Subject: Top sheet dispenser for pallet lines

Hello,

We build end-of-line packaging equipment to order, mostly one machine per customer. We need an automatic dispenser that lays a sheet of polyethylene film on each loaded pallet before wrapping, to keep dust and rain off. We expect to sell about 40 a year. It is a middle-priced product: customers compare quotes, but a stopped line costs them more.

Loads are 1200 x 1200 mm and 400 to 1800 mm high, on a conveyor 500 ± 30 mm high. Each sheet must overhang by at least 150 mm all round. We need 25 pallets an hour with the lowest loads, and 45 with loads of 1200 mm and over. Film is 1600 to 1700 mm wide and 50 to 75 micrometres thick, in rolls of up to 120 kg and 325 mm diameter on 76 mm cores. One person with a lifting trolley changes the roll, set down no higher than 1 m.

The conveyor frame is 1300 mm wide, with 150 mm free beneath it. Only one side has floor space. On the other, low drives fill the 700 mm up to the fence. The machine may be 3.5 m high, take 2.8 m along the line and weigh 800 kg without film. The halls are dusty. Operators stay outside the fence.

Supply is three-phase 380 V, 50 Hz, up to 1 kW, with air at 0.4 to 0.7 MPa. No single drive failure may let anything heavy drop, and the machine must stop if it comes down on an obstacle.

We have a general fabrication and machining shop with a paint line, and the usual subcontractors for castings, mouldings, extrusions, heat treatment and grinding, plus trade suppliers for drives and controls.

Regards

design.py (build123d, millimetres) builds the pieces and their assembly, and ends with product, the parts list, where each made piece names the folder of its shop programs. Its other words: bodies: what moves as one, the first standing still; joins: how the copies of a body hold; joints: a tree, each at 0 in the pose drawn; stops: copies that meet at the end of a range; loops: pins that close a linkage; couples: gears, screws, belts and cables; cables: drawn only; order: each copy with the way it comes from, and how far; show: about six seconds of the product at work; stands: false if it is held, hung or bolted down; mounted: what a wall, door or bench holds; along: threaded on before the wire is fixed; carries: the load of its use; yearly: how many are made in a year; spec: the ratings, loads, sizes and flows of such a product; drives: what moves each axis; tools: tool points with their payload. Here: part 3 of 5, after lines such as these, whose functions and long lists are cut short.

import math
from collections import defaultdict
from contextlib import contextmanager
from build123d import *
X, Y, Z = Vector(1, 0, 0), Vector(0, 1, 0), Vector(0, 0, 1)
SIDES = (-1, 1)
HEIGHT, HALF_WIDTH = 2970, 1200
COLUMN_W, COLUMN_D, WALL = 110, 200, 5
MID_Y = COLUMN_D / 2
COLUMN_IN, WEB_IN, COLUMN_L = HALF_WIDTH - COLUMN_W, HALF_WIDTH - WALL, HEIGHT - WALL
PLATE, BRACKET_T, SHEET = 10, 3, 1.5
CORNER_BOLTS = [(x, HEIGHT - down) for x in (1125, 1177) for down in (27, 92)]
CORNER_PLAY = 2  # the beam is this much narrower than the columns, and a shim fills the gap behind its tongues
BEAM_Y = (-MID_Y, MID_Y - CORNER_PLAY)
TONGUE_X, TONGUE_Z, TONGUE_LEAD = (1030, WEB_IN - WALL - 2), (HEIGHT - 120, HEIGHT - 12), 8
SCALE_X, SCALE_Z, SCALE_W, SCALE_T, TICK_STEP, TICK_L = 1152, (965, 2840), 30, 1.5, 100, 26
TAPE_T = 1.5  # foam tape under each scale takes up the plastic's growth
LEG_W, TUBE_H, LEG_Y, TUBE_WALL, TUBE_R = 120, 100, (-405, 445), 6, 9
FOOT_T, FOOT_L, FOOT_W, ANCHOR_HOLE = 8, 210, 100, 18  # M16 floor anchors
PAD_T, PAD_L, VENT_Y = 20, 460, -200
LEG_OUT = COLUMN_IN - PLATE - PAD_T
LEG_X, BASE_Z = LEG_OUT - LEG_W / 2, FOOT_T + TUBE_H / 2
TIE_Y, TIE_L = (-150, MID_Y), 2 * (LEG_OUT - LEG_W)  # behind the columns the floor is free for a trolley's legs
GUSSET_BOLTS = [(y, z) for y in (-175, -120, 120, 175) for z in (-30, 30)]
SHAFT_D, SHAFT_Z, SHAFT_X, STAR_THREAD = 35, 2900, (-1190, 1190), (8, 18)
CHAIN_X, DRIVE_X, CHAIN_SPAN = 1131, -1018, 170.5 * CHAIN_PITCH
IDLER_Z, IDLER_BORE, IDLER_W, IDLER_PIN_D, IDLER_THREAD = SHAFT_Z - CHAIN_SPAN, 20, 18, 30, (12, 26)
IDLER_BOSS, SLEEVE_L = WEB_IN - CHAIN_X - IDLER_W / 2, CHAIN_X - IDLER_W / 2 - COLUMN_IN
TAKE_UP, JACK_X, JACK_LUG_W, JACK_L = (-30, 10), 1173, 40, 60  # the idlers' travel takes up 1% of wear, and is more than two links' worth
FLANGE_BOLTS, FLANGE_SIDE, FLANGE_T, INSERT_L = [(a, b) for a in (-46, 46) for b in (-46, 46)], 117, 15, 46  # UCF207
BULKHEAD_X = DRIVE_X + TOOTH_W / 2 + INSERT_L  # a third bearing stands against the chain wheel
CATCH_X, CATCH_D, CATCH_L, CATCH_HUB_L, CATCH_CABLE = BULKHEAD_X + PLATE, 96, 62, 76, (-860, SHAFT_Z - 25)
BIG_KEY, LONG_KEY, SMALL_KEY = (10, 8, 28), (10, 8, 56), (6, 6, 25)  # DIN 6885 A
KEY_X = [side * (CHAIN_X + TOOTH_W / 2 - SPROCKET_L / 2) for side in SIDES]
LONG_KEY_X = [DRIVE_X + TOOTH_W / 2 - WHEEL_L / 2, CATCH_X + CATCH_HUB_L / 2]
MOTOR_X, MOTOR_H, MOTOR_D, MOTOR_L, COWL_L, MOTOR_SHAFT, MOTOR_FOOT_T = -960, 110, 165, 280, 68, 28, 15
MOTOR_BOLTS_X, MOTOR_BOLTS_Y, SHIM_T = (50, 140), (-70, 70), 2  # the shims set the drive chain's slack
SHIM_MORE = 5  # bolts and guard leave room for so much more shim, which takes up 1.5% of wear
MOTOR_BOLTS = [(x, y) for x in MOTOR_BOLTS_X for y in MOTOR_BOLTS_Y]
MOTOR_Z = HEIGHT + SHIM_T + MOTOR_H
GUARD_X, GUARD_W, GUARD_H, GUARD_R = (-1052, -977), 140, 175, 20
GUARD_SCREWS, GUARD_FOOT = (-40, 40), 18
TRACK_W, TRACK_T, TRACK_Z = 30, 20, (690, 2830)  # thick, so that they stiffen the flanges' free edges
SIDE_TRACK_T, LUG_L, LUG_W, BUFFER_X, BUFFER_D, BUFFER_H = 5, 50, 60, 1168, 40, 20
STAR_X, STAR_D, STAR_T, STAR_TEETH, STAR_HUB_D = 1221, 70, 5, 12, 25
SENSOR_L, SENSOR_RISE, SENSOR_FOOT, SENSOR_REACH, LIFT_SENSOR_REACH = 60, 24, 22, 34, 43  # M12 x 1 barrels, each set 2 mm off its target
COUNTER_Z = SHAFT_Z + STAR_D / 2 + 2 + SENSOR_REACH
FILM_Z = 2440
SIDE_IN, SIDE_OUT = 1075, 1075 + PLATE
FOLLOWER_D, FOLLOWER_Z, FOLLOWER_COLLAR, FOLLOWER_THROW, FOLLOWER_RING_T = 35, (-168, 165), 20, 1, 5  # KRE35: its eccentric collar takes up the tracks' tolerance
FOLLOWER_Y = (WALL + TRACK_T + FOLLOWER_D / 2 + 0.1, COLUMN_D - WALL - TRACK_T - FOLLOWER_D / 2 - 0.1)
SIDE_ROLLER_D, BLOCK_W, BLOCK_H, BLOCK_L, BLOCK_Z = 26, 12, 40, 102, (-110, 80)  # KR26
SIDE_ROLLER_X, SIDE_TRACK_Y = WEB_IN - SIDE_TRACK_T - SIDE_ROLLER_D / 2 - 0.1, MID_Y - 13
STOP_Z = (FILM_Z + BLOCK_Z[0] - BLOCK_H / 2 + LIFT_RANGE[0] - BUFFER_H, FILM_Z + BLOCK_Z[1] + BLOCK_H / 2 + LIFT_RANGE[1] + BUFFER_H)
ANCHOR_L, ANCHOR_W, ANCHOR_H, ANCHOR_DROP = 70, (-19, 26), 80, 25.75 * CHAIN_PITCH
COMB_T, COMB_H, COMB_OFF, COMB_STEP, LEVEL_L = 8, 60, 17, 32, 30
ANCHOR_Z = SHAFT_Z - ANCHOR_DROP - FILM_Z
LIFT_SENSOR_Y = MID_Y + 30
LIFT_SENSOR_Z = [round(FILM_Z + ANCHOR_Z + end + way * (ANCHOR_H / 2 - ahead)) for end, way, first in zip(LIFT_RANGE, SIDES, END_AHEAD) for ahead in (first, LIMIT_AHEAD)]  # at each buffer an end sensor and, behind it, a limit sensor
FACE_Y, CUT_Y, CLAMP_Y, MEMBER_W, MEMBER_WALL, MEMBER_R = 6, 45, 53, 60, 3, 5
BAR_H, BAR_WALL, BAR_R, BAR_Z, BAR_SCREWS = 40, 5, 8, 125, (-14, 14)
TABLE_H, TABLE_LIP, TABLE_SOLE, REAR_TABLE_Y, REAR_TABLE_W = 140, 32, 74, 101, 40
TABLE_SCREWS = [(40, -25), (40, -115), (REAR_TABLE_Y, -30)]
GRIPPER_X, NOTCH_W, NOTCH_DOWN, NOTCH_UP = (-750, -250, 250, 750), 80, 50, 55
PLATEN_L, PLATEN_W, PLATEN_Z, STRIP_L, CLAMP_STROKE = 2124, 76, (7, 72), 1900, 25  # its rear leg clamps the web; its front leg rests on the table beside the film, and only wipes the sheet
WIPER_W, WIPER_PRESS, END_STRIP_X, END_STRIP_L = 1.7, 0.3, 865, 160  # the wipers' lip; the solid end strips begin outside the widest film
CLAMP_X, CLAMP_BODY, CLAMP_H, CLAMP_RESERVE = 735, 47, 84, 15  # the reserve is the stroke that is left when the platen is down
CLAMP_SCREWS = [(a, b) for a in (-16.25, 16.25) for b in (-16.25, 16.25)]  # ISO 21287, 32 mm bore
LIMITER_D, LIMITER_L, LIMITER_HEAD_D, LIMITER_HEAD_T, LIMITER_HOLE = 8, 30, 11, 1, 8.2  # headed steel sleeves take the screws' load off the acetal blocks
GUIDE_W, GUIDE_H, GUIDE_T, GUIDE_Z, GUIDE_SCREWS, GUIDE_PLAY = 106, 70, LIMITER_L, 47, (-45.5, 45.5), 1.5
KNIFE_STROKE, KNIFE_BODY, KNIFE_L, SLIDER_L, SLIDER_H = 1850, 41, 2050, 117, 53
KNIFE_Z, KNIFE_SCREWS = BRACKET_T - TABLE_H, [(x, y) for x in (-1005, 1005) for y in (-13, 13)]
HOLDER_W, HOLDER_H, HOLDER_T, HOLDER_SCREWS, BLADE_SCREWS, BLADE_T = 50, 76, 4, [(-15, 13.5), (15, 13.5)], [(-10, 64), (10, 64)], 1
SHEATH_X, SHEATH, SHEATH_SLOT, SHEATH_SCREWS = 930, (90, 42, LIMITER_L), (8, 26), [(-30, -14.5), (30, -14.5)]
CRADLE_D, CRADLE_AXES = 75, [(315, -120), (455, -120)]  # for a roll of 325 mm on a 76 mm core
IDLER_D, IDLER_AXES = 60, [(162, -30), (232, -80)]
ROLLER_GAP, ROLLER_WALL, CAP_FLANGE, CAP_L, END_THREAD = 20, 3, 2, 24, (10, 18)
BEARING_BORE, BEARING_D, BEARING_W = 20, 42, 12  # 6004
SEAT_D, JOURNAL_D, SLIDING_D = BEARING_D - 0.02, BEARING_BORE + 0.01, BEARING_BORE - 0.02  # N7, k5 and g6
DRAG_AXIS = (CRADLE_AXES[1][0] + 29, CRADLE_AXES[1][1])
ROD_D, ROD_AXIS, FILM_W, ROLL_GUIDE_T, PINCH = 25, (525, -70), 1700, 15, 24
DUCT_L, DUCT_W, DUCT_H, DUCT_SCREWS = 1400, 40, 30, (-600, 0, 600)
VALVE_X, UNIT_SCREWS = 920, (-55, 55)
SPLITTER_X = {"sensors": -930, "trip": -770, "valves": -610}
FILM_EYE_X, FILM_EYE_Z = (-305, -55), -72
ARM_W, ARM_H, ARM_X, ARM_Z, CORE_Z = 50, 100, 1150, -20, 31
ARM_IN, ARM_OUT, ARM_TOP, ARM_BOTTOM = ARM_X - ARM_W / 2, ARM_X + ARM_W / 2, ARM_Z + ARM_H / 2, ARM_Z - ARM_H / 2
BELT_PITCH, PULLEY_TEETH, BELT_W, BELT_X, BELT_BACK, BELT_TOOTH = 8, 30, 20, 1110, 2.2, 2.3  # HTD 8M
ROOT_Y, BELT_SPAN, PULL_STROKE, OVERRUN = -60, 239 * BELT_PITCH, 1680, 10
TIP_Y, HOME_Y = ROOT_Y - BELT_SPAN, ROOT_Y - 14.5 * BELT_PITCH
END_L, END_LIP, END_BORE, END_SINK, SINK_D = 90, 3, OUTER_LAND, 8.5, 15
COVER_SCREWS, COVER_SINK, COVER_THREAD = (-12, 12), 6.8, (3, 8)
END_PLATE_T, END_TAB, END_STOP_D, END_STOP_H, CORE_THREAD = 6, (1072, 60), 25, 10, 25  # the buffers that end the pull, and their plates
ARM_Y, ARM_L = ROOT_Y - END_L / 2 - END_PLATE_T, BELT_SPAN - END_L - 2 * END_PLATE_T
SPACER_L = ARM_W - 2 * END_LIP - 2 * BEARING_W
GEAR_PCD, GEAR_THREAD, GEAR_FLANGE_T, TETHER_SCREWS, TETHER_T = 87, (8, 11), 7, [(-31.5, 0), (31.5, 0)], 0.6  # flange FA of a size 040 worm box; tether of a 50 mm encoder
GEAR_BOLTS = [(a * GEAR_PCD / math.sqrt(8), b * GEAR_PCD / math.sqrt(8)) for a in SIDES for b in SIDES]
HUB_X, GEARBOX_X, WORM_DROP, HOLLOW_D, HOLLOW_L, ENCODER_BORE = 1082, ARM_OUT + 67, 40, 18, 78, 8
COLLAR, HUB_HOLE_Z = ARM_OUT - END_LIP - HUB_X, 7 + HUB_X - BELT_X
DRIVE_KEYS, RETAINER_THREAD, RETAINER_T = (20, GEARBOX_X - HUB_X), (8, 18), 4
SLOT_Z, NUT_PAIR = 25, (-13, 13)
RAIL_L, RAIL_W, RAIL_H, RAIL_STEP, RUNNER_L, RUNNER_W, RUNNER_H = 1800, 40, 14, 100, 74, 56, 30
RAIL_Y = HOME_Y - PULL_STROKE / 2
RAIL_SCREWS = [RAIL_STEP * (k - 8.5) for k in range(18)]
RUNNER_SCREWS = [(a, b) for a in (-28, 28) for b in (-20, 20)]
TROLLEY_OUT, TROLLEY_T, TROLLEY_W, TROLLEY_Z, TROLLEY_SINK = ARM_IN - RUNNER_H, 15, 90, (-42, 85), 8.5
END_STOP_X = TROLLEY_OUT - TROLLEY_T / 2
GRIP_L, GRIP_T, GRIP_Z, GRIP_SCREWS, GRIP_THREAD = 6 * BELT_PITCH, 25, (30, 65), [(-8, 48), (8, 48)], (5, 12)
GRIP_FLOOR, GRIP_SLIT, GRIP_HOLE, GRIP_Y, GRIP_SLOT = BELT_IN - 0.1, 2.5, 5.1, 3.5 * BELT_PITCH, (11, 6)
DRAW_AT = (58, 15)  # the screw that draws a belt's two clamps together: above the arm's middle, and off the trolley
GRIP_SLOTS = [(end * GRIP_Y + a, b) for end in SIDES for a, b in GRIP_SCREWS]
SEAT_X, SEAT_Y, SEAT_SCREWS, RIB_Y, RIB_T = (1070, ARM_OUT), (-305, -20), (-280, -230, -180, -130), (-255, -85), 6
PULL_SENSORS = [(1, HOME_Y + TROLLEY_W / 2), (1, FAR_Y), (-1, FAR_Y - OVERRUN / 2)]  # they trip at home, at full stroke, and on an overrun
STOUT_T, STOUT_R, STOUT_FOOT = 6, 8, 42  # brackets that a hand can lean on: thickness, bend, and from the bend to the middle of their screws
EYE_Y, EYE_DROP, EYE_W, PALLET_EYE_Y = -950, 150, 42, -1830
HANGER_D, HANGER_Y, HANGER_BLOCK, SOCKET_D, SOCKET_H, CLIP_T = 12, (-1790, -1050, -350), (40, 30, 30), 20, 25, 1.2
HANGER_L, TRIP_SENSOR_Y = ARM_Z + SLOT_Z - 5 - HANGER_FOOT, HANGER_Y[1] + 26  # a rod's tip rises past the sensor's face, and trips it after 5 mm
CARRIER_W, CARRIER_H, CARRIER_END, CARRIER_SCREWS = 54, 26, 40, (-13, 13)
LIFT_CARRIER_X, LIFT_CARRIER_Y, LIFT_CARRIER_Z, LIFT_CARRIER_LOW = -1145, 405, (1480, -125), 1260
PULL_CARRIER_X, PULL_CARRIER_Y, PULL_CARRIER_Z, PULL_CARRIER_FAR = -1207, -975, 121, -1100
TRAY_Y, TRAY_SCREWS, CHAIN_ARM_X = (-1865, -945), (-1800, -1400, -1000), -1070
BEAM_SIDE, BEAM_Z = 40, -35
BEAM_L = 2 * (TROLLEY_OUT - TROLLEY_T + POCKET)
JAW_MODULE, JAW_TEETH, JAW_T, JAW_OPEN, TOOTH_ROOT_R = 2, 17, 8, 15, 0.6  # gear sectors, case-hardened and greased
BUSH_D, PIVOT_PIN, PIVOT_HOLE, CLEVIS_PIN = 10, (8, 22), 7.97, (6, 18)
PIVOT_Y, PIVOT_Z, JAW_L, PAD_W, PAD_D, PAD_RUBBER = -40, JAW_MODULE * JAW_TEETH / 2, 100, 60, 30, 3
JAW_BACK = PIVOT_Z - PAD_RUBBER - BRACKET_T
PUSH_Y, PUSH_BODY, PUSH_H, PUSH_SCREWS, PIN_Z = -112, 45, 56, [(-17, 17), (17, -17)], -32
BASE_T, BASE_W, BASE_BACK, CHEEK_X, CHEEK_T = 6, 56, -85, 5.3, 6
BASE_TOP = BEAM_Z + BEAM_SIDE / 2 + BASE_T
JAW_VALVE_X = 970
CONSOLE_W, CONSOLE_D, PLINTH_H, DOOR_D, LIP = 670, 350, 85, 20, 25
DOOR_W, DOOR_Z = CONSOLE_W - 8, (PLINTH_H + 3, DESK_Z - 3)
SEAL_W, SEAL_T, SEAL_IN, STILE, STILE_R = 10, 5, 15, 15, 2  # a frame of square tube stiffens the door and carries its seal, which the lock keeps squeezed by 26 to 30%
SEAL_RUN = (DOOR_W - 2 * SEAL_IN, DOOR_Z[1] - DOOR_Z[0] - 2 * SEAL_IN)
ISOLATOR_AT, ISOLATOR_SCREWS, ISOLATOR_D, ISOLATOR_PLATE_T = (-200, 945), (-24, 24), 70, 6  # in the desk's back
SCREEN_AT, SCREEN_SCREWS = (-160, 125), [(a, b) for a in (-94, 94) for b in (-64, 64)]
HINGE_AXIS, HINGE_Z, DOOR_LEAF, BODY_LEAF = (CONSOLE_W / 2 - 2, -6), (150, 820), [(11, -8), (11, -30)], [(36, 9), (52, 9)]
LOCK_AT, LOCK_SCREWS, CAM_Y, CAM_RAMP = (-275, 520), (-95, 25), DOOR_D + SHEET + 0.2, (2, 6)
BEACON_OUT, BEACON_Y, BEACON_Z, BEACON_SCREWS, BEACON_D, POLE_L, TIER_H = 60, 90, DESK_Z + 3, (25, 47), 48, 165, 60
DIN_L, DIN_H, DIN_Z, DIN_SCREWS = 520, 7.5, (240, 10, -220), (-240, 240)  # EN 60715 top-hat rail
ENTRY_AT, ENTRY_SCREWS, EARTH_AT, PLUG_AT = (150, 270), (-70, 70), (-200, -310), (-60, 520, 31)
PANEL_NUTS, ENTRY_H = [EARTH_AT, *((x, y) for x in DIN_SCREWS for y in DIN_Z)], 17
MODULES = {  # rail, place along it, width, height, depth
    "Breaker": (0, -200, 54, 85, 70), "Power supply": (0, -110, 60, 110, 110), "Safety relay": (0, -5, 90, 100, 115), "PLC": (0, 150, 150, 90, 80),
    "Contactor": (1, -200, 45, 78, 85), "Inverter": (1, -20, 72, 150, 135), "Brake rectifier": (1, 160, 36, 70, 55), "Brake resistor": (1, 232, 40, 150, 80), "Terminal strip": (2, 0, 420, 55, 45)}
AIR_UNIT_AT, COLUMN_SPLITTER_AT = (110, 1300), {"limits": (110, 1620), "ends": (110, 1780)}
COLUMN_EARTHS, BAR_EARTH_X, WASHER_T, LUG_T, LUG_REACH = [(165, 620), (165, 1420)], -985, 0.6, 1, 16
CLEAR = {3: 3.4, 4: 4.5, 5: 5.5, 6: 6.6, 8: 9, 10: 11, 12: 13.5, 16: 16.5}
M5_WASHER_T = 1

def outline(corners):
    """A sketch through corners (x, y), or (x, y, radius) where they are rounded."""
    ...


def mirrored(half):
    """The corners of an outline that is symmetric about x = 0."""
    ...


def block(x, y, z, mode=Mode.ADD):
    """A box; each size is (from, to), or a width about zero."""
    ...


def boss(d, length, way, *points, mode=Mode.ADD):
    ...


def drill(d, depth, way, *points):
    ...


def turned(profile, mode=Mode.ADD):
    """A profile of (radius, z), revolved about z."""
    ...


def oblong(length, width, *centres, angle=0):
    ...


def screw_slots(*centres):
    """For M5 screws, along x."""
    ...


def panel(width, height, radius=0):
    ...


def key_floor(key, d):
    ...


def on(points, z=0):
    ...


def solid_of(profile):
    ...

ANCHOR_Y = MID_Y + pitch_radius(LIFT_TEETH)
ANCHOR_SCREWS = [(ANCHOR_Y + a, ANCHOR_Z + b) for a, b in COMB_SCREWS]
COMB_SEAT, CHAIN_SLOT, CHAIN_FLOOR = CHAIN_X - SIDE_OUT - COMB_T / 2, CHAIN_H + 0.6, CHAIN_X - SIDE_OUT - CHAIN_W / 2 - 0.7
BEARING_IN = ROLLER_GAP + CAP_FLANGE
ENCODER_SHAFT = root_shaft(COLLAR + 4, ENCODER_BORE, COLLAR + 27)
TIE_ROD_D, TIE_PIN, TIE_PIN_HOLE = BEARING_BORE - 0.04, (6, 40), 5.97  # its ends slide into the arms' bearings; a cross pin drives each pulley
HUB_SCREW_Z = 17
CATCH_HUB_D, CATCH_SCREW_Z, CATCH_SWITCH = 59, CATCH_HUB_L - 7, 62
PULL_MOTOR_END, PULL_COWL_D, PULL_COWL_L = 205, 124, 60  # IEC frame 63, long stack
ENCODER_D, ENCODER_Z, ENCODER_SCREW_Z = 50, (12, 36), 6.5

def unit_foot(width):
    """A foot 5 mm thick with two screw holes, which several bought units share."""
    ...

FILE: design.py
def make_jaw_valve():
    with BuildPart() as valve:
        block(60, 32, (0, 6))
        block((-30, -9), 28, (0, 40))
        block((9, 30), 28, (0, 34))
        block(60, (8, 14), (0, 34))
        drill(CLEAR[5], 6, Z, (0, 0, 0))
    return valve.part


def make_air_unit():
    with BuildPart() as unit:
        unit_foot(44)
        block(90, 50, (5, 48))
        boss(12, 25, X, (45, -14, 28))  # nipple for the works' air line
        boss(36, 95, -Y, (22, -25, 28))  # filter bowl
        boss(30, 45, Y, (22, 25, 28))  # regulator
        block((-40, -10), (25, 60), (12, 42))  # solenoid of the dump valve
    return unit.part


def make_carrier_end():
    """The end link of a cable chain, which runs along x."""
    with BuildPart() as link:
        block(CARRIER_END, CARRIER_W, (0, BRACKET_T + CARRIER_H))
        block(CARRIER_END, CARRIER_W - 6, (BRACKET_T, BRACKET_T + CARRIER_H), Mode.SUBTRACT)
        drill(CLEAR[5], BRACKET_T, Z, *((0, y, 0) for y in CARRIER_SCREWS))
    return link.part


def make_duct():
    with BuildPart() as duct:
        block(DUCT_L, DUCT_W, (0, DUCT_H))
        block(DUCT_L, DUCT_W - 4, (2, DUCT_H), Mode.SUBTRACT)
        extrude(screw_slots(*((x, 0) for x in DUCT_SCREWS)), 2, mode=Mode.SUBTRACT)
    return duct.part


def make_din_rail():
    with BuildPart() as rail:
        extrude(Plane.YZ * outline(mirrored([(13.5, 0), (13.5, DIN_H - 1), (17.5, DIN_H - 1), (17.5, DIN_H), (12.5, DIN_H), (12.5, 1)])), DIN_L / 2, both=True)
        drill(CLEAR[5], 1, Z, *((x, 0, 0) for x in DIN_SCREWS))
    return rail.part


TERMINAL_STEP = 18


def terminals(name, up):
    width, height, _ = MODULES[name][2:]
    count = min(width // 11, 16)
    return [((k + 0.5) * width / count - width / 2, up * 0.39 * height) for k in range(count)]


def make_module(name):
    """A housing that clips on a top-hat rail, with a row of terminals above and below."""
    width, height, depth = MODULES[name][2:]
    with BuildPart() as housing:
        block(width, height, (-3, depth - TERMINAL_STEP))
        block(width, 0.55 * height, (0, depth))
        block(width, 35.2, (-1.1, 0), Mode.SUBTRACT)
        block(width, 34, (-3, 0), Mode.SUBTRACT)
        drill(4.5, 5, -Z, *on(terminals(name, 1) + terminals(name, -1), depth - TERMINAL_STEP))
    return housing.part


def make_isolator():
    with BuildPart() as switch:
        extrude(panel(64, 56, 4), ISOLATOR_D)
        drill(4, 12, Z, *((x, 0, 0) for x in ISOLATOR_SCREWS))
        drill(8.2, 20, Z, (0, 0, 0))
    return switch.part


def make_isolator_handle():
    with BuildPart() as handle:
        extrude(panel(66, 66, 5), ISOLATOR_PLATE_T)
        boss(34, 18, Z, (0, 0, 0))
        extrude(panel(12, 50, 4), 34)
        boss(8, 18, -Z, (0, 0, 0))
        drill(8.5, 12, X, (-6, 15, 26))  # for a padlock
        drill(CLEAR[4], ISOLATOR_PLATE_T, Z, *((x, 0, 0) for x in ISOLATOR_SCREWS))
    return handle.part


def make_door_seal():
    width, height = SEAL_RUN
    with BuildPart() as seal:
        extrude(panel(width + SEAL_W, height + SEAL_W), SEAL_T)
        extrude(panel(width - SEAL_W, height - SEAL_W), SEAL_T, mode=Mode.SUBTRACT)
    return seal.part


def make_screen():
    with BuildPart() as screen:
        extrude(panel(204, 145, 5), 9)
        block(156, 88, (8, 9), Mode.SUBTRACT)
        block(170, 114, (-32, 0))
        drill(4, 7.5, Z, *on(SCREEN_SCREWS))
    return screen.part


def button_body():
    solid_of([(9, -50), (9, -16), (11, -16), (11, 0), (14.5, 0), (14.5, 8), (11.5, 10)])


def make_button():
    with BuildPart() as button:
        button_body()
        boss(22, 13, Z, (0, 0, 0))
    return button.part


def make_selector():
    with BuildPart() as switch:
        button_body()
        extrude(panel(8, 26, 3), 26)
    return switch.part


def make_stop_button():
    with BuildPart() as button:
        button_body()
        turned([(0, 0), (11, 0), (11, 20), (20, 22), (20, 32, 6), (0, 34)])
    return button.part


def make_beacon_foot():
    with BuildPart() as foot:
        solid_of([(8, -14), (8, 0), (12, 0), (12, 4), (8, 4), (8, POLE_L - 60), (BEACON_D / 2, POLE_L - 40), (BEACON_D / 2, POLE_L)])
    return foot.part


def make_beacon_tier(height=TIER_H):
    with BuildPart() as tier:
        Cylinder(BEACON_D / 2, height, align=(Align.CENTER, Align.CENTER, Align.MIN))
        chamfer(tier.edges().filter_by(GeomType.CIRCLE), 1)
    return tier.part


def make_door_leaf():
    face = DOOR_W / 2 - HINGE_AXIS[0]
    with BuildPart() as leaf:
        boss(12, 17.9, -Z, (0, 0, -0.1))
        block((face, face + 3), (0, 23), (-18, -0.1))
        block((face, face + 3), (7, 23), (-36, -0.1))
        drill(6.1, 18, -Z, (0, 0, 0))
        drill(3.8, 3, X, *((face, y - HINGE_AXIS[1], z) for y, z in DOOR_LEAF))
    return leaf.part


def make_body_leaf():
    face = CONSOLE_W / 2 - HINGE_AXIS[0]
    with BuildPart() as leaf:
        solid_of([(4.5, -20), (4.5, -18.1), (3, -18.1), (3, 0), (6, 0), (6, 18)])
        block((face, face + 3), (0, 66), (0, 18))
        drill(3.8, 3, X, *((face, y - HINGE_AXIS[1], z) for y, z in BODY_LEAF))
    return leaf.part


def make_lock_case():
    with BuildPart() as case:
        extrude(oblong(150, 32, (0, sum(LOCK_SCREWS) / 2), angle=90), 9)
        boss(22, 14, -Z, (0, 0, 0))
        drill(12.1, 23, -Z, (0, 0, 9))
        drill(4, 7.5, Z, *((0, y, 0) for y in LOCK_SCREWS))
    return case.part


def make_lock_handle():
    with BuildPart() as handle:
        extrude(Plane.XY.offset(9.1) * oblong(115, 22, (0, -40), angle=90), 9)
        boss(12, CAM_Y + 10, Z, (0, 0, -CAM_Y))
        block(8, 8, (-CAM_Y - BRACKET_T + 0.3, -CAM_Y))
        drill(6, 14, Z, (0, 0, -CAM_Y - BRACKET_T))
    return handle.part


def make_lock_cam():
    rise, run = CAM_RAMP
    with BuildPart() as cam:  # its ramp draws the door onto the seal
        extrude(oblong(62, 20, (21, 0)), BRACKET_T)
        bearing = cam.faces().sort_by(Axis.Z)[0]
        chamfer(bearing.edges(), run, rise, reference=bearing)
        boss(16, rise, Z, (0, 0, 0))
        block(8.2, 8.2, (0, BRACKET_T), Mode.SUBTRACT)
    return cam.part


def make_mains_plug():
    with BuildPart() as plug:  # IEC 60309, 16 A, five poles
        solid_of([(9, 0), (14, 25), (27, 50), (27, 95), (31, 95), (31, 105), (28, 105), (28, 140)])
        drill(50, 30, -Z, (0, 0, 140))
        boss(5, 28, Z, *((16 * math.cos(k * math.tau / 5), 16 * math.sin(k * math.tau / 5), 110) for k in range(5)))
    return plug.part


ENTRY_HOLES = [(x, y) for x in (-45, -27, -9, 9, 27, 45) for y in (-9, 9)]


def make_cable_entry():
    with BuildPart() as frame:
        extrude(panel(160, 56, 6), ENTRY_H)
        drill(13, ENTRY_H, Z, *on(ENTRY_HOLES))
        drill(CLEAR[5], ENTRY_H, Z, *((x, 0, 0) for x in ENTRY_SCREWS))
    return frame.part


# ---------------------------------------------------------------- assembly, step by step
# Screws with a short grip are bought with a locking patch. The other screws, studs and plain nuts on the portal and on all that moves go in with medium threadlocker, which is no join here

PLACES, BODIES, JOINS, ORDER = defaultdict(list), defaultdict(list), [], []
BENCH = {"steps": ORDER, "body": "frame", "frame": Location()}  # where the fitter is at work


@contextmanager
def working(**on_what):
    before = dict(BENCH)
    BENCH.update(on_what)
    yield
    BENCH.update(before)


@contextmanager
def group(name, way=Z, travel=200, path=None):
    """What is fitted inside is built aside, and then put in as one."""
    steps = []
    with working(steps=steps):
        yield
    BENCH["steps"].append({"group": name, "steps": steps})
    put(["@" + name], way, travel, path)


def at(point, up=Z, right=None):
    return Plane(point, x_dir=right, z_dir=up).location


def upright(side, x, y, z):
    """On a face across x, on the left or right: its z points outward, its y up."""
    return at((side * x, y, z), X * side, Y * side)


def heading(way):
    return [round(v, 4) for v in (BENCH["frame"] * Pos(way)).position - BENCH["frame"].position]


def place(name, spot, body=None):
    PLACES[name].append(BENCH["frame"] * spot)
    copy = f"{name}-{len(PLACES[name])}"
    BODIES[body or BENCH["body"]].append(copy)
    return copy


def put(names, way=Z, travel=150, path=None):
    BENCH["steps"].append({"put": names, "path": [heading(move) for move in path]} if path else {"put": names, "from": heading(way), "travel": travel})


def fit(name, *spots, way=Z, travel=150, path=None, body=None, **joined):
    """Places copies in one step. weld=, glue=, press= or snap= names what they are joined to."""
    names = [place(name, spot, body) for spot in spots]
    put(names, way, travel, path)
    for how, others in joined.items():
        JOINS.extend([copy, other, how] for copy in names for other in ([others] if isinstance(others, str) else others))
    return names[0] if len(names) == 1 else names


def fit_unit(*parts, way=Z, travel=150):
    """The parts of one bought unit, each as (name, place, body)."""
    names = [place(*part) for part in parts]
    put(names, way, travel)
    return names


def fasten(name, way, *points, travel=None, path=None, body=None):
    """Screws or nuts that come from that side."""
    length = name.rpartition("x")[2]
    return fit(name, *(at(p, way) for p in points), way=way, travel=travel or (int(length) + 3 if length.isdigit() else 24), path=path, body=body)


def fit_washered(name, way, *points):
    """M5 screws, each on a plain washer."""
    fasten("Washer M5", way, *points)
    fasten(name, way, *(Vector(p) + way * M5_WASHER_T for p in points))


def fit_sleeved(way, *points):
    """Screws that clamp a steel sleeve through an acetal block, and not the block; the points lie on the metal behind it."""
    fasten("Screw sleeve", way, *points, travel=LIMITER_L + 3)
    fasten("Screw M5x40", way, *(Vector(p) + way * (LIMITER_L + LIMITER_HEAD_T) for p in points))


def thread_in(name, spot):
    copy = place(name, spot)
    BENCH["steps"].append({"put": [copy], "in_place": "threaded"})
    return copy


def fit_bearing(spot, way, turning, outer_turns, travel=60):
    inner, outer = fit_unit(("Bearing inner ring", spot, None if outer_turns else turning), ("Bearing outer ring", spot, turning if outer_turns else None), way=way, travel=travel)
    return inner, outer


def fit_key(name, shaft, key, d, z, body):
    return fit(name, shaft * at((key_floor(key, d), 0, z), X, Z), way=Plane(shaft).x_dir, travel=15, body=body)


def fit_set_screw(name, hub, way, radius, z, body):
    spot = hub * at(way * radius + Z * z, way)
    return fit(name, spot, way=Plane(spot).z_dir, travel=16, body=body)


def fit_earth(point, up, along):
    """A serrated washer, a lug that points along, and a screw that holds nothing else."""
    fit("Lock washer", at(point, up), way=up, travel=20)
    fit("Earth lug", at(Vector(point) + up * WASHER_T, up, along), way=up, travel=20)
    fit("Earth screw", at(Vector(point) + up * (WASHER_T + LUG_T), up), way=up, travel=20)


HAND = {-1: "left", 1: "right"}


def build_base():
    legs = {s: place("Leg", at((s * LEG_X, sum(LEG_Y) / 2, BASE_Z), -Y, X * s)) for s in SIDES}
    put([legs[-1]])
    ties = fit("Tie", *(at((0, y, BASE_Z), X, Y) for y in TIE_Y), weld=legs[-1])
    put([legs[1]], X)
    JOINS.extend([tie, legs[1], "weld"] for tie in ties)
    for s, leg in legs.items():
        for y, way in zip(LEG_Y, (-Y, Y)):
            fit("Leg cap", at((s * LEG_X, y, BASE_Z), way, X), way=way, travel=30, weld=leg)
        fit("Leg pad", upright(s, LEG_OUT, MID_Y, BASE_Z), way=X * s, travel=40, weld=leg)
        fit("Foot", at((s * (LEG_OUT - FOOT_L / 2), LEG_Y[0] + FOOT_W / 2, 0), Z, -X * s), way=-Y, weld=leg)
        fit("Foot", at((s * LEG_X, LEG_Y[1] - FOOT_W + FOOT_L / 2, 0), Z, Y), way=Y, weld=leg)
        fasten("Bolt M10x16", X * s, (s * LEG_OUT, VENT_Y, BASE_Z))


JACK_Z, M12_WASHER_T = IDLER_Z + IDLER_PIN_D / 2, 2.5

def build_column(s):
    inward, axis = -X * s, (MID_Y, IDLER_Z)
    with group(f"{HAND[s]} column", X * s, 250):
        stand = at((s * HALF_WIDTH, MID_Y, 0), Z, Y * s)
        foot = fit("Column foot", stand)
        channel = fit(f"{HAND[s].title()} column", stand, weld=foot)
        fit("Take-up lug", at((s * WEB_IN, MID_Y, JACK_Z + 17), Z, Y * s), way=inward, weld=foot)
        fit("Side track", at((s * (WEB_IN - SIDE_TRACK_T / 2), SIDE_TRACK_Y, STOP_Z[0] + 10)), way=inward, weld=channel)  # stitch welds
        fit("Stop lug", *(at((s * WEB_IN, MID_Y, z), Z, Y * s) for z in (STOP_Z[0] - PLATE, STOP_Z[1])), way=inward, weld=channel)
        fit("Track", *(at((s * (COLUMN_IN + TRACK_W / 2), MID_Y + d * (MID_Y - WALL - TRACK_T / 2), TRACK_Z[0])) for d in SIDES), way=inward, weld=channel)
        fit("Gusset", upright(s, COLUMN_IN - PLATE, MID_Y, 0), way=inward, travel=40, weld=foot)
        for z, way in zip(STOP_Z, (Z, -Z)):
            fit("Buffer", at((s * BUFFER_X, MID_Y, z), way), way=way, travel=15)
        tape = fit("Scale tape", at((s * SCALE_X, 0, SCALE_Z[0]), -Y, Z), way=-Y, travel=20, glue=channel)
        fit("Height scale", at((s * SCALE_X, -TAPE_T, SCALE_Z[0]), -Y, Z), way=-Y, travel=20, glue=tape)
        with group(f"{HAND[s]} idler", path=[Y * 40, Z * 400, inward * 150]):
            fit("Idler pin", at((s * WEB_IN, *axis), inward, Y))
            fit_unit(("Idler ring", at((s * (WEB_IN - IDLER_BOSS), *axis), inward)), ("Idler sprocket", at((s * CHAIN_X, *axis), inward, -Z), f"{HAND[s]} idler"), way=inward, travel=60)
            fasten("Idler sleeve", inward, (s * (COLUMN_IN + SLEEVE_L), *axis), travel=40)
        for x, way in ((HALF_WIDTH, X * s), (COLUMN_IN - PLATE, inward)):
            fasten("Washer M12", way, (s * x, *axis))
            fasten("Bolt M12x30", way, Vector(s * x, *axis) + way * M12_WASHER_T)
        fasten(f"Bolt M12x{JACK_L}", Z, (s * JACK_X, MID_Y, JACK_Z + JACK_L), path=[Z * 400, inward * 150])
    fasten("Bolt M12x25", X * s, *((s * COLUMN_IN, MID_Y + y, BASE_Z + z) for y, z in GUSSET_BOLTS))


def build_side(s):
    out = X * s
    with group(f"{HAND[s]} side", out, 60):
        plate = fit("Side plate", at((min(s * SIDE_IN, s * SIDE_OUT), 0, 0), X, Y))
        seat = fit("Arm seat", at((s * ARM_X, 0, ARM_BOTTOM - PLATE / 2), Z * s, out), weld=plate)
        fit("Seat rib", *(at((s * SIDE_OUT, y, ARM_BOTTOM - PLATE), -Y * s, out) for y in RIB_Y), way=out, weld=[plate, seat])
        fit("Roller block", *(at((s * SIDE_OUT, MID_Y, z), Y * s, Z) for z in BLOCK_Z), way=out, weld=plate)
        anchor = fit("Chain anchor", at((s * SIDE_OUT, ANCHOR_Y, ANCHOR_Z), out, Y), way=out, weld=plate)
        fit("Levelling lug", at((s * SIDE_OUT, ANCHOR_Y + COMB_OFF, ANCHOR_Z + ANCHOR_H / 2), Z, out), way=out, weld=[plate, anchor])
        if s < 0:
            fit("Carrier lug", at((-SIDE_OUT, LIFT_CARRIER_Y, LIFT_CARRIER_Z[1]), Y, out), way=out, weld=plate)
        for name, way, off in (("Side roller", -Y, 0), ("Washer M10", Y, 0), ("Roller nut", Y, 2)):
            fasten(name, way, *(Vector(s * SIDE_ROLLER_X, MID_Y, z) + way * (BLOCK_W / 2 + off) for z in BLOCK_Z), travel=28)
    fasten("Screw M8x20", out, *((s * SIDE_OUT, y, z) for y, z in TABLE_SCREWS))
    fit("Platen guide", at((s * SIDE_IN, CLAMP_Y, GUIDE_Z), -out, Y), way=-out, travel=40)
    fit_sleeved(-out, *((s * SIDE_IN, CLAMP_Y + y, GUIDE_Z) for y in GUIDE_SCREWS))


def build_table():
    front = fit("Front table", Pos(0, FACE_Y, 0))
    sheath_screws = [(s * SHEATH_X + x, CUT_Y + y) for s in SIDES for x, y in SHEATH_SCREWS]
    fit("Clinch nut", *(at(p, -Z) for p in on(sheath_screws, -BRACKET_T)), path=[-Z * 10, Y * 120], press=front)
    fit("Clinch nut", *(at((x, FACE_Y + BRACKET_T, FILM_EYE_Z), Y) for x in FILM_EYE_X), way=Y, travel=120, press=front)
    ends = [fit("Table end", at((x, 0, 0), X, Y), way=X * s, travel=30, weld=front) for s, x in zip(SIDES, (-SIDE_IN, SIDE_IN - PLATE))]
    with group("rear table"):
        rear = fit("Rear table", at((0, REAR_TABLE_Y, -MEMBER_W / 2), X, Y), weld=ends)
        fit("Film ledge", Pos(0, CUT_Y, 0), way=-Y, travel=30, weld=rear)  # stitch welds along its lower edge
    park, deck = -KNIFE_STROKE / 2, KNIFE_Z + SLIDER_H
    fit_unit(("Knife cylinder", Pos(0, CUT_Y, KNIFE_Z)), ("Knife slider", Pos(park, CUT_Y, KNIFE_Z), "knife"), way=Y)
    fasten("Screw M5x10", -Z, *((x, CUT_Y + y, -TABLE_H) for x, y in KNIFE_SCREWS))
    with working(body="knife"):
        with group("blade"):
            fit("Blade holder", Pos(park, CUT_Y, deck))
            fit("Blade", Pos(park, CUT_Y, deck), way=-Y, travel=20)
            fasten("Screw M4x5", -Y, *((park + x, CUT_Y - BLADE_T / 2, deck + z) for x, z in BLADE_SCREWS))
        fasten("Screw M5x10", Z, *((park + x, CUT_Y + y, deck + HOLDER_T) for x, y in HOLDER_SCREWS))
    fit("Sheath", *(Pos(s * SHEATH_X, CUT_Y, 0) for s in SIDES), travel=40)
    fit_sleeved(Z, *on(sheath_screws))
    fit("Photo eye", *(at((x, FACE_Y, FILM_EYE_Z), -Y, Z) for x in FILM_EYE_X), way=-Y, travel=20)  # they look up at the sheet as it leaves the table
    fasten("Screw M5x25", -Y, *((x, FACE_Y - 20, FILM_EYE_Z) for x in FILM_EYE_X))


def build_clamp():
    top, leg = BAR_Z + BAR_H / 2, (PLATEN_W - BRACKET_T) / 2
    with group("clamp", travel=250):
        bar = fit("Top bar", at((0, CLAMP_Y, BAR_Z), X, Y))
        for s in SIDES:
            fit("Bar end", upright(s, SIDE_IN - PLATE, CLAMP_Y, BAR_Z), way=X * s, travel=30, weld=bar)
        for s in SIDES:
            spot = at((s * CLAMP_X, CLAMP_Y, top), Z, X * s)
            fit_unit(("Clamp cylinder", spot), ("Clamp piston", spot, "platen"))
            fasten("Screw M6x14", -Z, *((s * CLAMP_X + a, CLAMP_Y + b, top - BAR_WALL) for a, b in CLAMP_SCREWS), travel=60)
        with working(body="platen"):
            platen = fit("Platen", Pos(0, CLAMP_Y, 0), way=-Z)
            fasten("Screw M8x16", -Z, *((s * CLAMP_X, CLAMP_Y, PLATEN_Z[1] - BRACKET_T) for s in SIDES))
            fit("Front strip", *(at(((a + b) / 2, CLAMP_Y - leg, 0), -X, -Y) for a, b in zip(GRIPPER_X, GRIPPER_X[1:])), way=-Z, travel=30, glue=platen)
            fit("End strip", *(at((s * (END_STRIP_X + END_STRIP_L / 2), CLAMP_Y - leg, 0), -X, -Y) for s in SIDES), way=-Z, travel=30, glue=platen)
            fit("Rear strip", at((0, CLAMP_Y + leg, 0), X, Y), way=-Z, travel=80, glue=platen)
        fit_earth((BAR_EARTH_X, CLAMP_Y, top), Z, Y)
        fit("Duct", Pos(0, CLAMP_Y, top))
        fit_washered("Screw M5x8", Z, *((x, CLAMP_Y, top + 2) for x in DUCT_SCREWS))
        fit("Valve block", Pos(VALVE_X, CLAMP_Y, top))
        fasten("Screw M5x10", Z, *((VALVE_X + x, CLAMP_Y, top + 5) for x in UNIT_SCREWS))
        for box, x in SPLITTER_X.items():
            fit("Splitter" if box == "sensors" else "Small splitter", SPLITTERS[box], way=Y, travel=40)
            fasten("Screw M5x10", Y, *((x + d, CLAMP_Y + MEMBER_W / 2 + 5, BAR_Z) for d in UNIT_SCREWS))
    for s in SIDES:
        fasten("Screw M8x20", X * s, *((s * SIDE_OUT, CLAMP_Y + y, BAR_Z) for y in BAR_SCREWS))


SPLITTERS = {box: at((x, CLAMP_Y + MEMBER_W / 2, BAR_Z), Y, X) for box, x in SPLITTER_X.items()}
SPLITTERS |= {box: at((-HALF_WIDTH, *spot), -X, -Y) for box, spot in COLUMN_SPLITTER_AT.items()}
ROLLERS = {f"{kind.lower()} roller {k}": (kind, axis) for kind, axes in (("Idler", IDLER_AXES), ("Cradle", CRADLE_AXES)) for k, axis in enumerate(axes, 1)}


def build_roller(name, kind, axis):
    with group(name, travel=350):
        tube = fit(f"{kind} tube", at((0, *axis), X), body=name)
        for s in SIDES:
            cap = fit(f"{kind} cap", at((s * (SIDE_IN - ROLLER_GAP), *axis), -X * s), way=X * s, travel=40, body=name, glue=tube)  # retaining compound
            inner, outer = fit_bearing(at((s * (SIDE_IN - BEARING_IN), *axis), -X * s), X * s, name, True)
            JOINS.append([outer, cap, "press"])
            fit("Stub axle" if s < 0 else "Floating axle", at((s * SIDE_IN, *axis), -X * s), way=X * s, travel=30, glue=[inner] * (s < 0))
    for s in SIDES:
        fasten("Screw M10x25", X * s, (s * SIDE_OUT, *axis))


def build_carriage():
    with group("carriage", X, 200):
        build_table()
        for s in SIDES:
            build_side(s)
        build_clamp()
        for name, (kind, axis) in ROLLERS.items():
            build_roller(name, kind, axis)
        with group("roll guides"):
            rod = fit("Guide rod", at((0, *ROD_AXIS), X))
            for s in SIDES:
                x = s * (FILM_W / 2 + 2 + ROLL_GUIDE_T / 2)
                fit(f"{HAND[s].title()} roll guide", at((x, *ROD_AXIS), X, Y), way=X * s, travel=250, clamp=rod)
                fasten("Screw M6x40", Z, (x, ROD_AXIS[0] + PINCH, ROD_AXIS[1] + 22))
        for s in SIDES:
            fasten("Screw M10x25", X * s, (s * SIDE_OUT, *ROD_AXIS))
            fasten("Drag brake", X * s, (s * SIDE_OUT, *DRAG_AXIS), travel=35)
            studs = [(y, z) for y in FOLLOWER_Y for z in FOLLOWER_Z]
            fasten("Follower ring", X * s, *((s * SIDE_OUT, y, z + FOLLOWER_THROW) for y, z in studs))
            fit("Follower", *(upright(s, SIDE_OUT + FOLLOWER_RING_T, y, z) for y, z in studs), way=X * s, travel=40)
            fasten("Follower nut", -X * s, *((s * SIDE_IN, y, z) for y, z in studs))


def fit_flange_bearing(flange, way, travel, turning):
    fit_unit(("Flange housing", flange), ("Flange insert", flange, turning), way=way, travel=travel)
    fit_set_screw("Set screw M6x6", flange, -X, SHAFT_D / 2 + 6, 40, turning)


def build_cross_shaft():
    turning, shaft = "cross shaft", at((0, MID_Y, SHAFT_Z), X, Z)
    with group(turning, Z, 200):
        tube = fit("Cross tube", shaft, body=turning)
        for s in SIDES:
            fit(f"{HAND[s].title()} stub", shaft, way=X * s, travel=80, body=turning, weld=tube)
        fit_key("Long key", shaft, LONG_KEY, SHAFT_D, LONG_KEY_X[1], turning)
        catch = at((CATCH_X, MID_Y, SHAFT_Z), X, Z)
        fit_unit(("Safety catch", catch), ("Catch hub", catch, turning), way=-X, travel=330)
        fit_set_screw("Set screw M8x12", catch, -X, SHAFT_D / 2 + 12, CATCH_SCREW_Z, turning)
        fit_flange_bearing(at((BULKHEAD_X, MID_Y, SHAFT_Z), -X, Z), -X, 240, turning)
        fit_key("Long key", shaft, LONG_KEY, SHAFT_D, LONG_KEY_X[0], turning)
        wheel = at((DRIVE_X, MID_Y, SHAFT_Z), -X, -Z)
        fit("Chain wheel", wheel, way=-X, travel=220, body=turning)
        fit_set_screw("Set screw M8x12", wheel, X, SHAFT_D / 2 + 12, HUB_SCREW_Z, turning)
        for s, x in zip(SIDES, KEY_X):
            fit_key("Key 10", shaft, BIG_KEY, SHAFT_D, x, turning)
            sprocket = at((s * CHAIN_X, MID_Y, SHAFT_Z), -X * s, Z)
            fit("Lift sprocket", sprocket, way=X * s, body=turning)
            fit_set_screw("Set screw M8x12", sprocket, -X, SHAFT_D / 2 + 12, HUB_SCREW_Z, turning)
            fit_flange_bearing(at((s * WEB_IN, MID_Y, SHAFT_Z), -X * s, Z), X * s, 150, turning)
    for s in SIDES:
        fasten("Bolt M12x40", X * s, *((s * HALF_WIDTH, MID_Y + a, SHAFT_Z + b) for a, b in FLANGE_BOLTS))
        fasten("Lock nut M12", -X * s, *((s * (WEB_IN - FLANGE_T), MID_Y + a, SHAFT_Z + b) for a, b in FLANGE_BOLTS))


def build_top():
    with group("top beam", travel=250):
        beam = fit("Top beam", Pos(0, MID_Y, HEIGHT))
        for s in SIDES:
            fit("Tongue", *(at((s * TONGUE_X[0], MID_Y + y - d * (WALL + PLATE / 2), TONGUE_Z[0]), -Y * s, X * s) for d, y in zip(SIDES, BEAM_Y)), way=X * s, weld=beam)
            fit("Column cap", at((s * COLUMN_IN, 0, COLUMN_L + WALL / 2), Z * s, X * s), travel=30, weld=beam)
        fit("Bulkhead", at((BULKHEAD_X, MID_Y, SHAFT_Z), X, Y), way=-Z, weld=beam)
        fit("Grommet", at((CATCH_CABLE[0], MID_Y + BEAM_Y[1], CATCH_CABLE[1]), Y), way=Y, travel=15, press=beam)
        motor, sprocket = Pos(MOTOR_X, MID_Y, MOTOR_Z), at((DRIVE_X, MID_Y, MOTOR_Z), X, Z)
        fit("Motor shim", Pos(MOTOR_X, MID_Y + MOTOR_BOLTS_Y[1], HEIGHT), at((MOTOR_X + sum(MOTOR_BOLTS_X), MID_Y + MOTOR_BOLTS_Y[0], HEIGHT), Z, -X), travel=20)
        fit_unit(("Lift motor", motor), ("Lift motor cowl", motor * at((MOTOR_L, 0, 0), X, Z)), ("Lift motor shaft", motor, "lift motor"))
        fasten("Bolt M10x40", -Z, *((MOTOR_X + x, MID_Y + y, COLUMN_L) for x, y in MOTOR_BOLTS))
        for x, y in MOTOR_BOLTS:
            fasten("Lock nut M10", Z, (MOTOR_X + x, MID_Y + y, HEIGHT + SHIM_T + MOTOR_FOOT_T), path=[Z * (16 + SHIM_MORE), Y * y])
        fit("Motor sprocket", sprocket, way=-X, travel=60, body="lift motor")
        fit_set_screw("Set screw M8x12", sprocket, -X, MOTOR_SHAFT / 2 + 12, HUB_SCREW_Z, "lift motor")
    fit("Corner shim", *(at((0, COLUMN_D - WALL - CORNER_PLAY / 2, 0), -Y * s, X * s) for s in SIDES))
    for y, way in ((0, -Y), (COLUMN_D, Y)):
        fasten("Bolt M10x20", way, *((s * x, y, z) for s in SIDES for x, z in CORNER_BOLTS))
    for a, b in sorted(FLANGE_BOLTS, key=lambda bolt: -bolt[1]):  # from under the beam, the upper ones first
        fasten("Bolt M12x60", X, (CATCH_X + FLANGE_T, MID_Y + a, SHAFT_Z + b), path=[X * 140, -Z * (b + 110), Y * a * 6])
        fasten("Lock nut M12", -X, (BULKHEAD_X - FLANGE_T, MID_Y + a, SHAFT_Z + b), path=[-X * 22, Y * a / 2, -Z * (b + 110)])
    thread_in("Drive chain", at((DRIVE_X, MID_Y, SHAFT_Z), X, Z))
    for s in SIDES:
        thread_in("Lift chain", at((s * CHAIN_X, MID_Y, SHAFT_Z), X, -Z))
        with working(**CARRIAGE):
            fit("Chain comb", at((s * (SIDE_OUT + COMB_SEAT), ANCHOR_Y, ANCHOR_Z), X * s, Y), path=[Y * 16, -Z * 400, X * s * 20, -Y * 70, -X * s * 250])
            fasten("Heavy washer", -X * s, *((s * SIDE_IN, y, z) for y, z in ANCHOR_SCREWS))
            fasten("Screw M8x65", -X * s, *((s * (SIDE_IN - RETAINER_T), y, z) for y, z in ANCHOR_SCREWS))
            fasten(f"Screw M8x{LEVEL_L}", Z, (s * CHAIN_X, ANCHOR_Y + COMB_OFF, ANCHOR_Z + COMB_H / 2 + LEVEL_L), path=[Z * 150, -X * s * 150])
    with group("chain guard"):
        band = fit("Guard band", at((GUARD_X[0], MID_Y, HEIGHT), X, Y))
        fit("Guard cheek", at((GUARD_X[1] - SHEET, MID_Y, HEIGHT), X, Y), way=X, travel=30, weld=band)
        fit("Guard back", Pos(GUARD_X[0], MID_Y, HEIGHT), way=-X, travel=30, weld=band)
    fasten("Screw M5x8", Z, *((GUARD_X[0] - GUARD_FOOT, MID_Y + y, HEIGHT + SHEET) for y in GUARD_SCREWS))
    with working(body="cross shaft"):
        fasten("Star hub", X, (SHAFT_X[1], MID_Y, SHAFT_Z))
        fit("Star wheel", at((STAR_X, MID_Y, SHAFT_Z), X, Z), way=X, travel=20)
        fasten("Screw M8x50", X, (STAR_X + STAR_T, MID_Y, SHAFT_Z))
    fit("Sensor bracket", at((HALF_WIDTH, MID_Y, COUNTER_Z), X, -Z), travel=60)
    fasten("Lock washer", X, (HALF_WIDTH + BRACKET_T, MID_Y, COUNTER_Z - SENSOR_FOOT))
    fasten("Screw M5x8", X, (HALF_WIDTH + BRACKET_T + WASHER_T, MID_Y, COUNTER_Z - SENSOR_FOOT))
    fasten("Sensor", Z, (HALF_WIDTH + SENSOR_RISE, MID_Y, COUNTER_Z), travel=40)


def fit_column_gear():
    for name, heights in (("Lift sensor", LIFT_SENSOR_Z[::2]), ("Limit sensor", LIFT_SENSOR_Z[1::2])):
        fasten(name, -X, *((-HALF_WIDTH, LIFT_SENSOR_Y, z) for z in heights), travel=50)
    for name, (y, z) in (("Air unit", AIR_UNIT_AT), *(("Small splitter", spot) for spot in COLUMN_SPLITTER_AT.values())):
        fit(name, at((-HALF_WIDTH, y, z), -X, -Y), way=-X, travel=30)
        fasten("Screw M5x10", -X, *((-HALF_WIDTH - 5, y + d, z) for d in UNIT_SCREWS))
    for (y, z), along in zip(COLUMN_EARTHS, (-Z, Z)):
        fit_earth((-HALF_WIDTH, y, z), -X, along)
    fit_carrier_end((LIFT_CARRIER_X, COLUMN_D, LIFT_CARRIER_Z[0]), Y, Z)
    with working(body="carriage"):
        fit_carrier_end((LIFT_CARRIER_X, LIFT_CARRIER_Y, FILM_Z + LIFT_CARRIER_Z[1]), -Y, Z)


def fit_carrier_end(point, up, along):
    fit("Carrier end", at(point, up, along), way=up, travel=30)
    fasten("Screw M5x8", up, *(Vector(point) + X * d + up * BRACKET_T for d in CARRIER_SCREWS))


def fit_pulley(s, axle, turning):
    hub = at((s * BELT_X, ROOT_Y, ARM_Z), X * s, Y)
    fit_key("Key 6", axle, SMALL_KEY, BEARING_BORE, DRIVE_KEYS[0], turning)
    fit("Pulley", hub, way=-X * s, travel=60, body=turning)
    for way in (-X, Y):
        fit_set_screw("Set screw M6x10", hub, way, SLIDING_D / 2 + 10, HUB_HOLE_Z, turning)


def build_spindle(s, axle, seats, turning):
    """At the bench each bearing is pressed on to the shaft by its inner ring; the set then goes into its block by the outer rings."""
    inward = -X * s
    with group(f"{HAND[s]} spindle", -inward, 110):
        shaft = fit("Drive shaft" if s < 0 else "Encoder shaft", axle, body=turning)
        first = fit_bearing(seats[2], inward, turning, False, 110)
        fit("Inner spacer", seats[1], way=inward, travel=100, body=turning)
        fit("Bearing spacer", seats[1], way=inward, travel=100)
        second = fit_bearing(seats[0], inward, turning, False, 80)
    JOINS.extend([inner, shaft, "press"] for inner, _ in (first, second))
    return first, second


def fit_tip_bearings(seats, mouth, turning):
    first = fit_bearing(seats[0], mouth, turning, False)
    fit("Bearing spacer", seats[1], way=mouth, travel=50)
    return first, fit_bearing(seats[2], mouth, turning, False)


def build_arm(s, path):
    """Returns the inner rings at its tip."""
    out, turning = X * s, {-1: "pull shaft", 1: "encoder shaft"}[s]
    axle, flange = at((s * HUB_X, ROOT_Y, ARM_Z), out, Y), at((s * ARM_OUT, ROOT_Y, ARM_Z), out, Y)
    with group(f"{HAND[s]} arm", path=path):
        fit("Arm", at((s * ARM_X, ARM_Y, ARM_Z), -Y, out))
        nuts = [("Slot bar", (s * ARM_X, sum(SEAT_SCREWS) / len(SEAT_SCREWS), ARM_BOTTOM), -Z), ("Double slot nut", (s * ARM_X, EYE_Y + STOUT_FOOT, ARM_BOTTOM), -Z), ("Slot nut", (s * ARM_OUT, TRIP_SENSOR_Y, ARM_Z + SLOT_Z), out)]
        nuts += [("Double slot nut", (s * ARM_OUT, y, ARM_Z - SLOT_Z), out) for y in HANGER_Y]
        nuts += [("Slot nut", (s * ARM_X, y, ARM_TOP), Z) for y in [y for side, y in PULL_SENSORS if side == s] + [*TRAY_SCREWS] * (s < 0)]
        nuts += [("Slot nut", (ARM_X, PALLET_EYE_Y, ARM_BOTTOM), -Z)] * (s > 0)
        for name, point, face in sorted(nuts, key=lambda nut: -nut[1][1]):
            fit(name, at(point, face, Y), way=-Y, travel=point[1] - TIP_Y + 60)
        fit("Slot nut", *(at((s * ARM_IN, RAIL_Y + d, ARM_Z), -out, Y) for d in RAIL_SCREWS), way=-Y, travel=ARM_L)  # each finds its own hole in the rail
        fit("Rail", at((s * ARM_IN, RAIL_Y, ARM_Z), -out, Y), way=-out, travel=30)
        fasten("Screw M5x16", -out, *((s * (ARM_IN - RAIL_H + 6), RAIL_Y + d, ARM_Z) for d in RAIL_SCREWS))
        fit("Runner", at((s * ARM_IN, HOME_Y, ARM_Z), -out, Y), way=Y, body="gripper bar")
        rings = {}
        for name, y, lip, mouth, end, body in (("Root block", ROOT_Y, ARM_IN, out, Y, turning), ("Tip block", TIP_Y, ARM_OUT, -out, -Y, "tie rod")):
            spot, butt = at((s * lip, y, ARM_Z), mouth, end), Vector(0, y, ARM_Z) - end * (END_L / 2 + END_PLATE_T)
            fit("Buffer plate", at(butt + out * ARM_X + end * (END_PLATE_T / 2), end, out), way=end, travel=20)
            fasten("End stop", -end, butt + out * END_STOP_X, travel=12)
            housing = fit(name, spot, way=end, travel=40)
            fasten("Screw M8x110", end, *(Vector(s * ARM_X, y, ARM_Z + up * CORE_Z) + end * (END_L / 2 - END_SINK) for up in SIDES), travel=125)
            seats = [spot * Pos(0, 0, END_LIP + z) for z in (0, BEARING_W, BEARING_W + SPACER_L)]
            bearings = build_spindle(s, axle, seats, body) if name == "Root block" else fit_tip_bearings(seats, mouth, body)
            JOINS.extend([outer, housing, "press"] for _, outer in bearings)
            rings[name] = [inner for inner, _ in bearings]
        fit("Tip cover", at((s * ARM_X, TIP_Y - END_L / 2, ARM_Z), -Y, X), way=-Y, travel=20)
        fasten("Cover screw", -Y, *((s * ARM_X, TIP_Y - END_L / 2 - BRACKET_T, ARM_Z + z) for z in COVER_SCREWS))
        if s < 0:
            middle = GEARBOX_X - ARM_OUT
            fit_key("Key 6", axle, SMALL_KEY, HOLLOW_D, DRIVE_KEYS[1], turning)
            fit_unit(("Pull motor", flange), ("Pull motor cowl", flange * at((-PULL_MOTOR_END, WORM_DROP, middle), -X, Z)), ("Hollow shaft", flange * Pos(0, 0, middle), turning), way=out)
            for a, b in GEAR_BOLTS:
                fasten("Bolt M8x16", out, (s * (ARM_OUT + GEAR_FLANGE_T), ROOT_Y + a, ARM_Z + b), path=[out * 17, Z * 2 * b])
            fasten("Heavy washer", out, (s * (GEARBOX_X + HOLLOW_L / 2), ROOT_Y, ARM_Z), body=turning)
            fasten("Screw M8x20", out, (s * (GEARBOX_X + HOLLOW_L / 2 + RETAINER_T), ROOT_Y, ARM_Z), body=turning)
        else:
            fit_unit(("Encoder", flange), ("Encoder hub", flange, turning), way=out, travel=40)
            fasten("Screw M3x6", out, *((ARM_OUT + TETHER_T, ROOT_Y + a, ARM_Z + b) for a, b in TETHER_SCREWS), travel=45)
            fit_set_screw("Set screw M4x6", flange, Y, ENCODER_SHAFT[-2][0] + 6, ENCODER_SCREW_Z, turning)
        fit_pulley(s, axle, turning)
    fasten("Heavy washer", -Z, *((s * ARM_X, y, ARM_BOTTOM - PLATE) for y in SEAT_SCREWS))
    fasten("Screw M8x25", -Z, *((s * ARM_X, y, ARM_BOTTOM - PLATE - RETAINER_T) for y in SEAT_SCREWS))
    return rings["Tip block"]


def build_gripper(k, x):
    with group(f"gripper {k}"):
        base = fit("Gripper base", Pos(x, PUSH_Y, BASE_TOP - BASE_T))
        cheeks = fit("Gripper cheek", *(at((x + d, PIVOT_Y, 0), X, Y) for d in (-CHEEK_X - CHEEK_T, CHEEK_X)), way=Y, travel=40, weld=base)
        piston = fit_unit(("Jaw cylinder", Pos(x, PUSH_Y, BASE_TOP)), ("Jaw piston", Pos(x, PUSH_Y, BASE_TOP), f"jaw piston {k}"), travel=60)[1]
        fasten("Screw M5x16", -Z, *((x + a, PUSH_Y + b, BASE_TOP - BASE_T) for a, b in PUSH_SCREWS))
        for name, up, way in (("Lower", 1, Y), ("Upper", -1, Z)):
            spot = at((x, PIVOT_Y, -up * PIVOT_Z), X, Y) * Rot(0, 0, -up * JAW_OPEN)
            face = Plane(spot).y_dir * up
            with working(body=f"{name.lower()} jaw {k}"), group(f"{name.lower()} jaw {k}", way, 120):
                lever = fit(f"{name} jaw", spot)
                plate = fit("Jaw plate", spot * at((JAW_L - PAD_D / 2, up * JAW_BACK, 0), Y * up, Z), way=face, travel=20, weld=lever)
                fit("Jaw pad", spot * at((JAW_L - PAD_D / 2, up * (JAW_BACK + BRACKET_T), 0), Y * up, Z), way=face, travel=20, glue=plate)
                fit("Bush", spot * Pos(0, 0, JAW_T / 2), way=X, travel=20, press=lever)
            fit("Pivot pin", at((x - PIVOT_PIN[1] / 2, PIVOT_Y, -up * PIVOT_Z), X), way=-X, travel=30, press=cheeks)
        fit("Clevis pin", at((x - CLEVIS_PIN[1] / 2, PUSH_Y, PIN_Z), X), way=-X, travel=25, body=f"jaw piston {k}", press=piston)
    fasten("Screw M5x16", Z, *((x + d, HOME_Y, BASE_TOP) for d in NUT_PAIR))


def build_gripper_bar():
    top, bottom, inner = BEAM_Z + BEAM_SIDE / 2, BEAM_Z - BEAM_SIDE / 2, TROLLEY_OUT - TROLLEY_T
    for s in SIDES:
        fit("Belt clamp", *(upright(s, TROLLEY_OUT, HOME_Y + end * GRIP_Y, ARM_Z) for end in SIDES), way=-X * s, travel=30)
    with group("gripper bar", path=[-Y * 200, Z * 200]):
        fit("Gripper bar", at((0, HOME_Y, BEAM_Z), X, Y))
        for name, places, z, face in (("Double slot nut", (CHAIN_ARM_X + STOUT_FOOT, *GRIPPER_X), top, Z), ("Slot nut", [JAW_VALVE_X], bottom, -Z)):
            for x in places:
                fit(name, at((x, HOME_Y, z), face, X), way=X, travel=BEAM_L / 2 - x + 40)
        for s in SIDES:
            fit("Trolley", upright(s, inner, HOME_Y, ARM_Z), way=X * s, travel=20)
            fasten("Screw M8x25", X * s, (s * (TROLLEY_OUT - TROLLEY_SINK), HOME_Y, BEAM_Z), travel=40)
        for k, x in enumerate(GRIPPER_X, 1):
            build_gripper(k, x)
        fit("Jaw valve", at((JAW_VALVE_X, HOME_Y, bottom), -Z, X), way=-Z, travel=20)
        fasten("Screw M5x16", -Z, (JAW_VALVE_X, HOME_Y, bottom - 6), travel=55)
    for s in SIDES:
        for a, b in RUNNER_SCREWS:
            fasten("Screw M5x25", -X * s, (s * inner, HOME_Y + a, ARM_Z + b), path=[-X * s * 40, Z * 8 * b])
        fit_washered("Screw M5x25", -X * s, *((s * inner, HOME_Y + a, ARM_Z + b) for a, b in GRIP_SLOTS))
        for name, end in (("Screw M6x120", -1), ("Lock nut M6", 1)):  # they tension the belt
            fasten(name, Y * end, (s * (TROLLEY_OUT + DRAW_AT[1]), HOME_Y + end * (GRIP_Y + GRIP_L / 2), ARM_Z + DRAW_AT[0]))
    fit("Chain arm", Pos(CHAIN_ARM_X, HOME_Y, top), travel=60)
    fasten("Screw M5x16", Z, *((CHAIN_ARM_X + STOUT_FOOT + d, HOME_Y, top + STOUT_T) for d in NUT_PAIR))
    fit_carrier_end((PULL_CARRIER_X, HOME_Y, PULL_CARRIER_Z), Z, Y)

def build_pull():
    rings = build_arm(-1, [Z * 200])
    with working(body="tie rod"), group("tie rod", X, 70):
        rod = fit("Tie rod", at((0, TIP_Y, ARM_Z), X, Y))
        for s in SIDES:
            fit("Tip pulley", at((s * BELT_X, TIP_Y, ARM_Z), X * s, Y), way=X * s, travel=100)
            fit("Cross pin", at((s * (BELT_X + HUB_HOLE_Z), TIP_Y - TIE_PIN[1] / 2, ARM_Z), Y), way=Y, travel=45, press=rod)
    rings += build_arm(1, [X * 70, Z * 200])
    JOINS.extend([rod, ring, "glue"] for ring in rings)  # a weak retaining compound, which a puller parts cold
    for s in SIDES:
        thread_in("Belt", at((s * BELT_X, ROOT_Y, ARM_Z), X, -Y))
    with working(body="gripper bar"):
        build_gripper_bar()
    for s, y in PULL_SENSORS:
        fit("Sensor bracket", at((s * (ARM_X - SENSOR_FOOT), y, ARM_TOP), Z, X * s), travel=30)
        fasten("Screw M5x12", Z, (s * ARM_X, y, ARM_TOP + BRACKET_T))
        fasten("Sensor", X * s, (s * (ARM_X - SENSOR_FOOT + BRACKET_T), y, ARM_TOP + SENSOR_RISE), travel=40)
    with group("chain tray", travel=30):
        tray = fit("Chain tray", Pos(-ARM_X, TRAY_Y[0], ARM_TOP))
        fit("Clinch nut", *(at((PULL_CARRIER_X + d, PULL_CARRIER_Y, ARM_TOP), -Z) for d in CARRIER_SCREWS), way=-Z, travel=10, press=tray)
    fasten("Screw M5x12", Z, *((-ARM_X, y, ARM_TOP + BRACKET_T) for y in TRAY_SCREWS))
    fit_carrier_end((PULL_CARRIER_X, PULL_CARRIER_Y, ARM_TOP + BRACKET_T), Z, Y)
    fit("Aim bracket", AIM_BRACKET, way=-Z, travel=20)
    fasten("Screw M5x12", -Z, (ARM_X, PALLET_EYE_Y, ARM_BOTTOM - BRACKET_T))
    fit("Pallet eye", PALLET_EYE.location, way=PALLET_EYE.z_dir, travel=20)
    fasten("Screw M5x25", PALLET_EYE.z_dir, PALLET_EYE.from_local_coords((0, 0, 20)))
    for s in SIDES:
        fit("Eye bracket", Pos(s * ARM_X, EYE_Y, ARM_BOTTOM), way=-Z, travel=20)
        fasten("Screw M5x16", -Z, *((s * ARM_X, EYE_Y + STOUT_FOOT + d, ARM_BOTTOM - STOUT_T) for d in NUT_PAIR))
        fit("Beam eye", at((s * ARM_X, EYE_Y, EYE_Z), -Y, -X * s), way=-Y, travel=20)
        fasten("Screw M5x25", -Y, (s * ARM_X, EYE_Y - 17, EYE_Z))
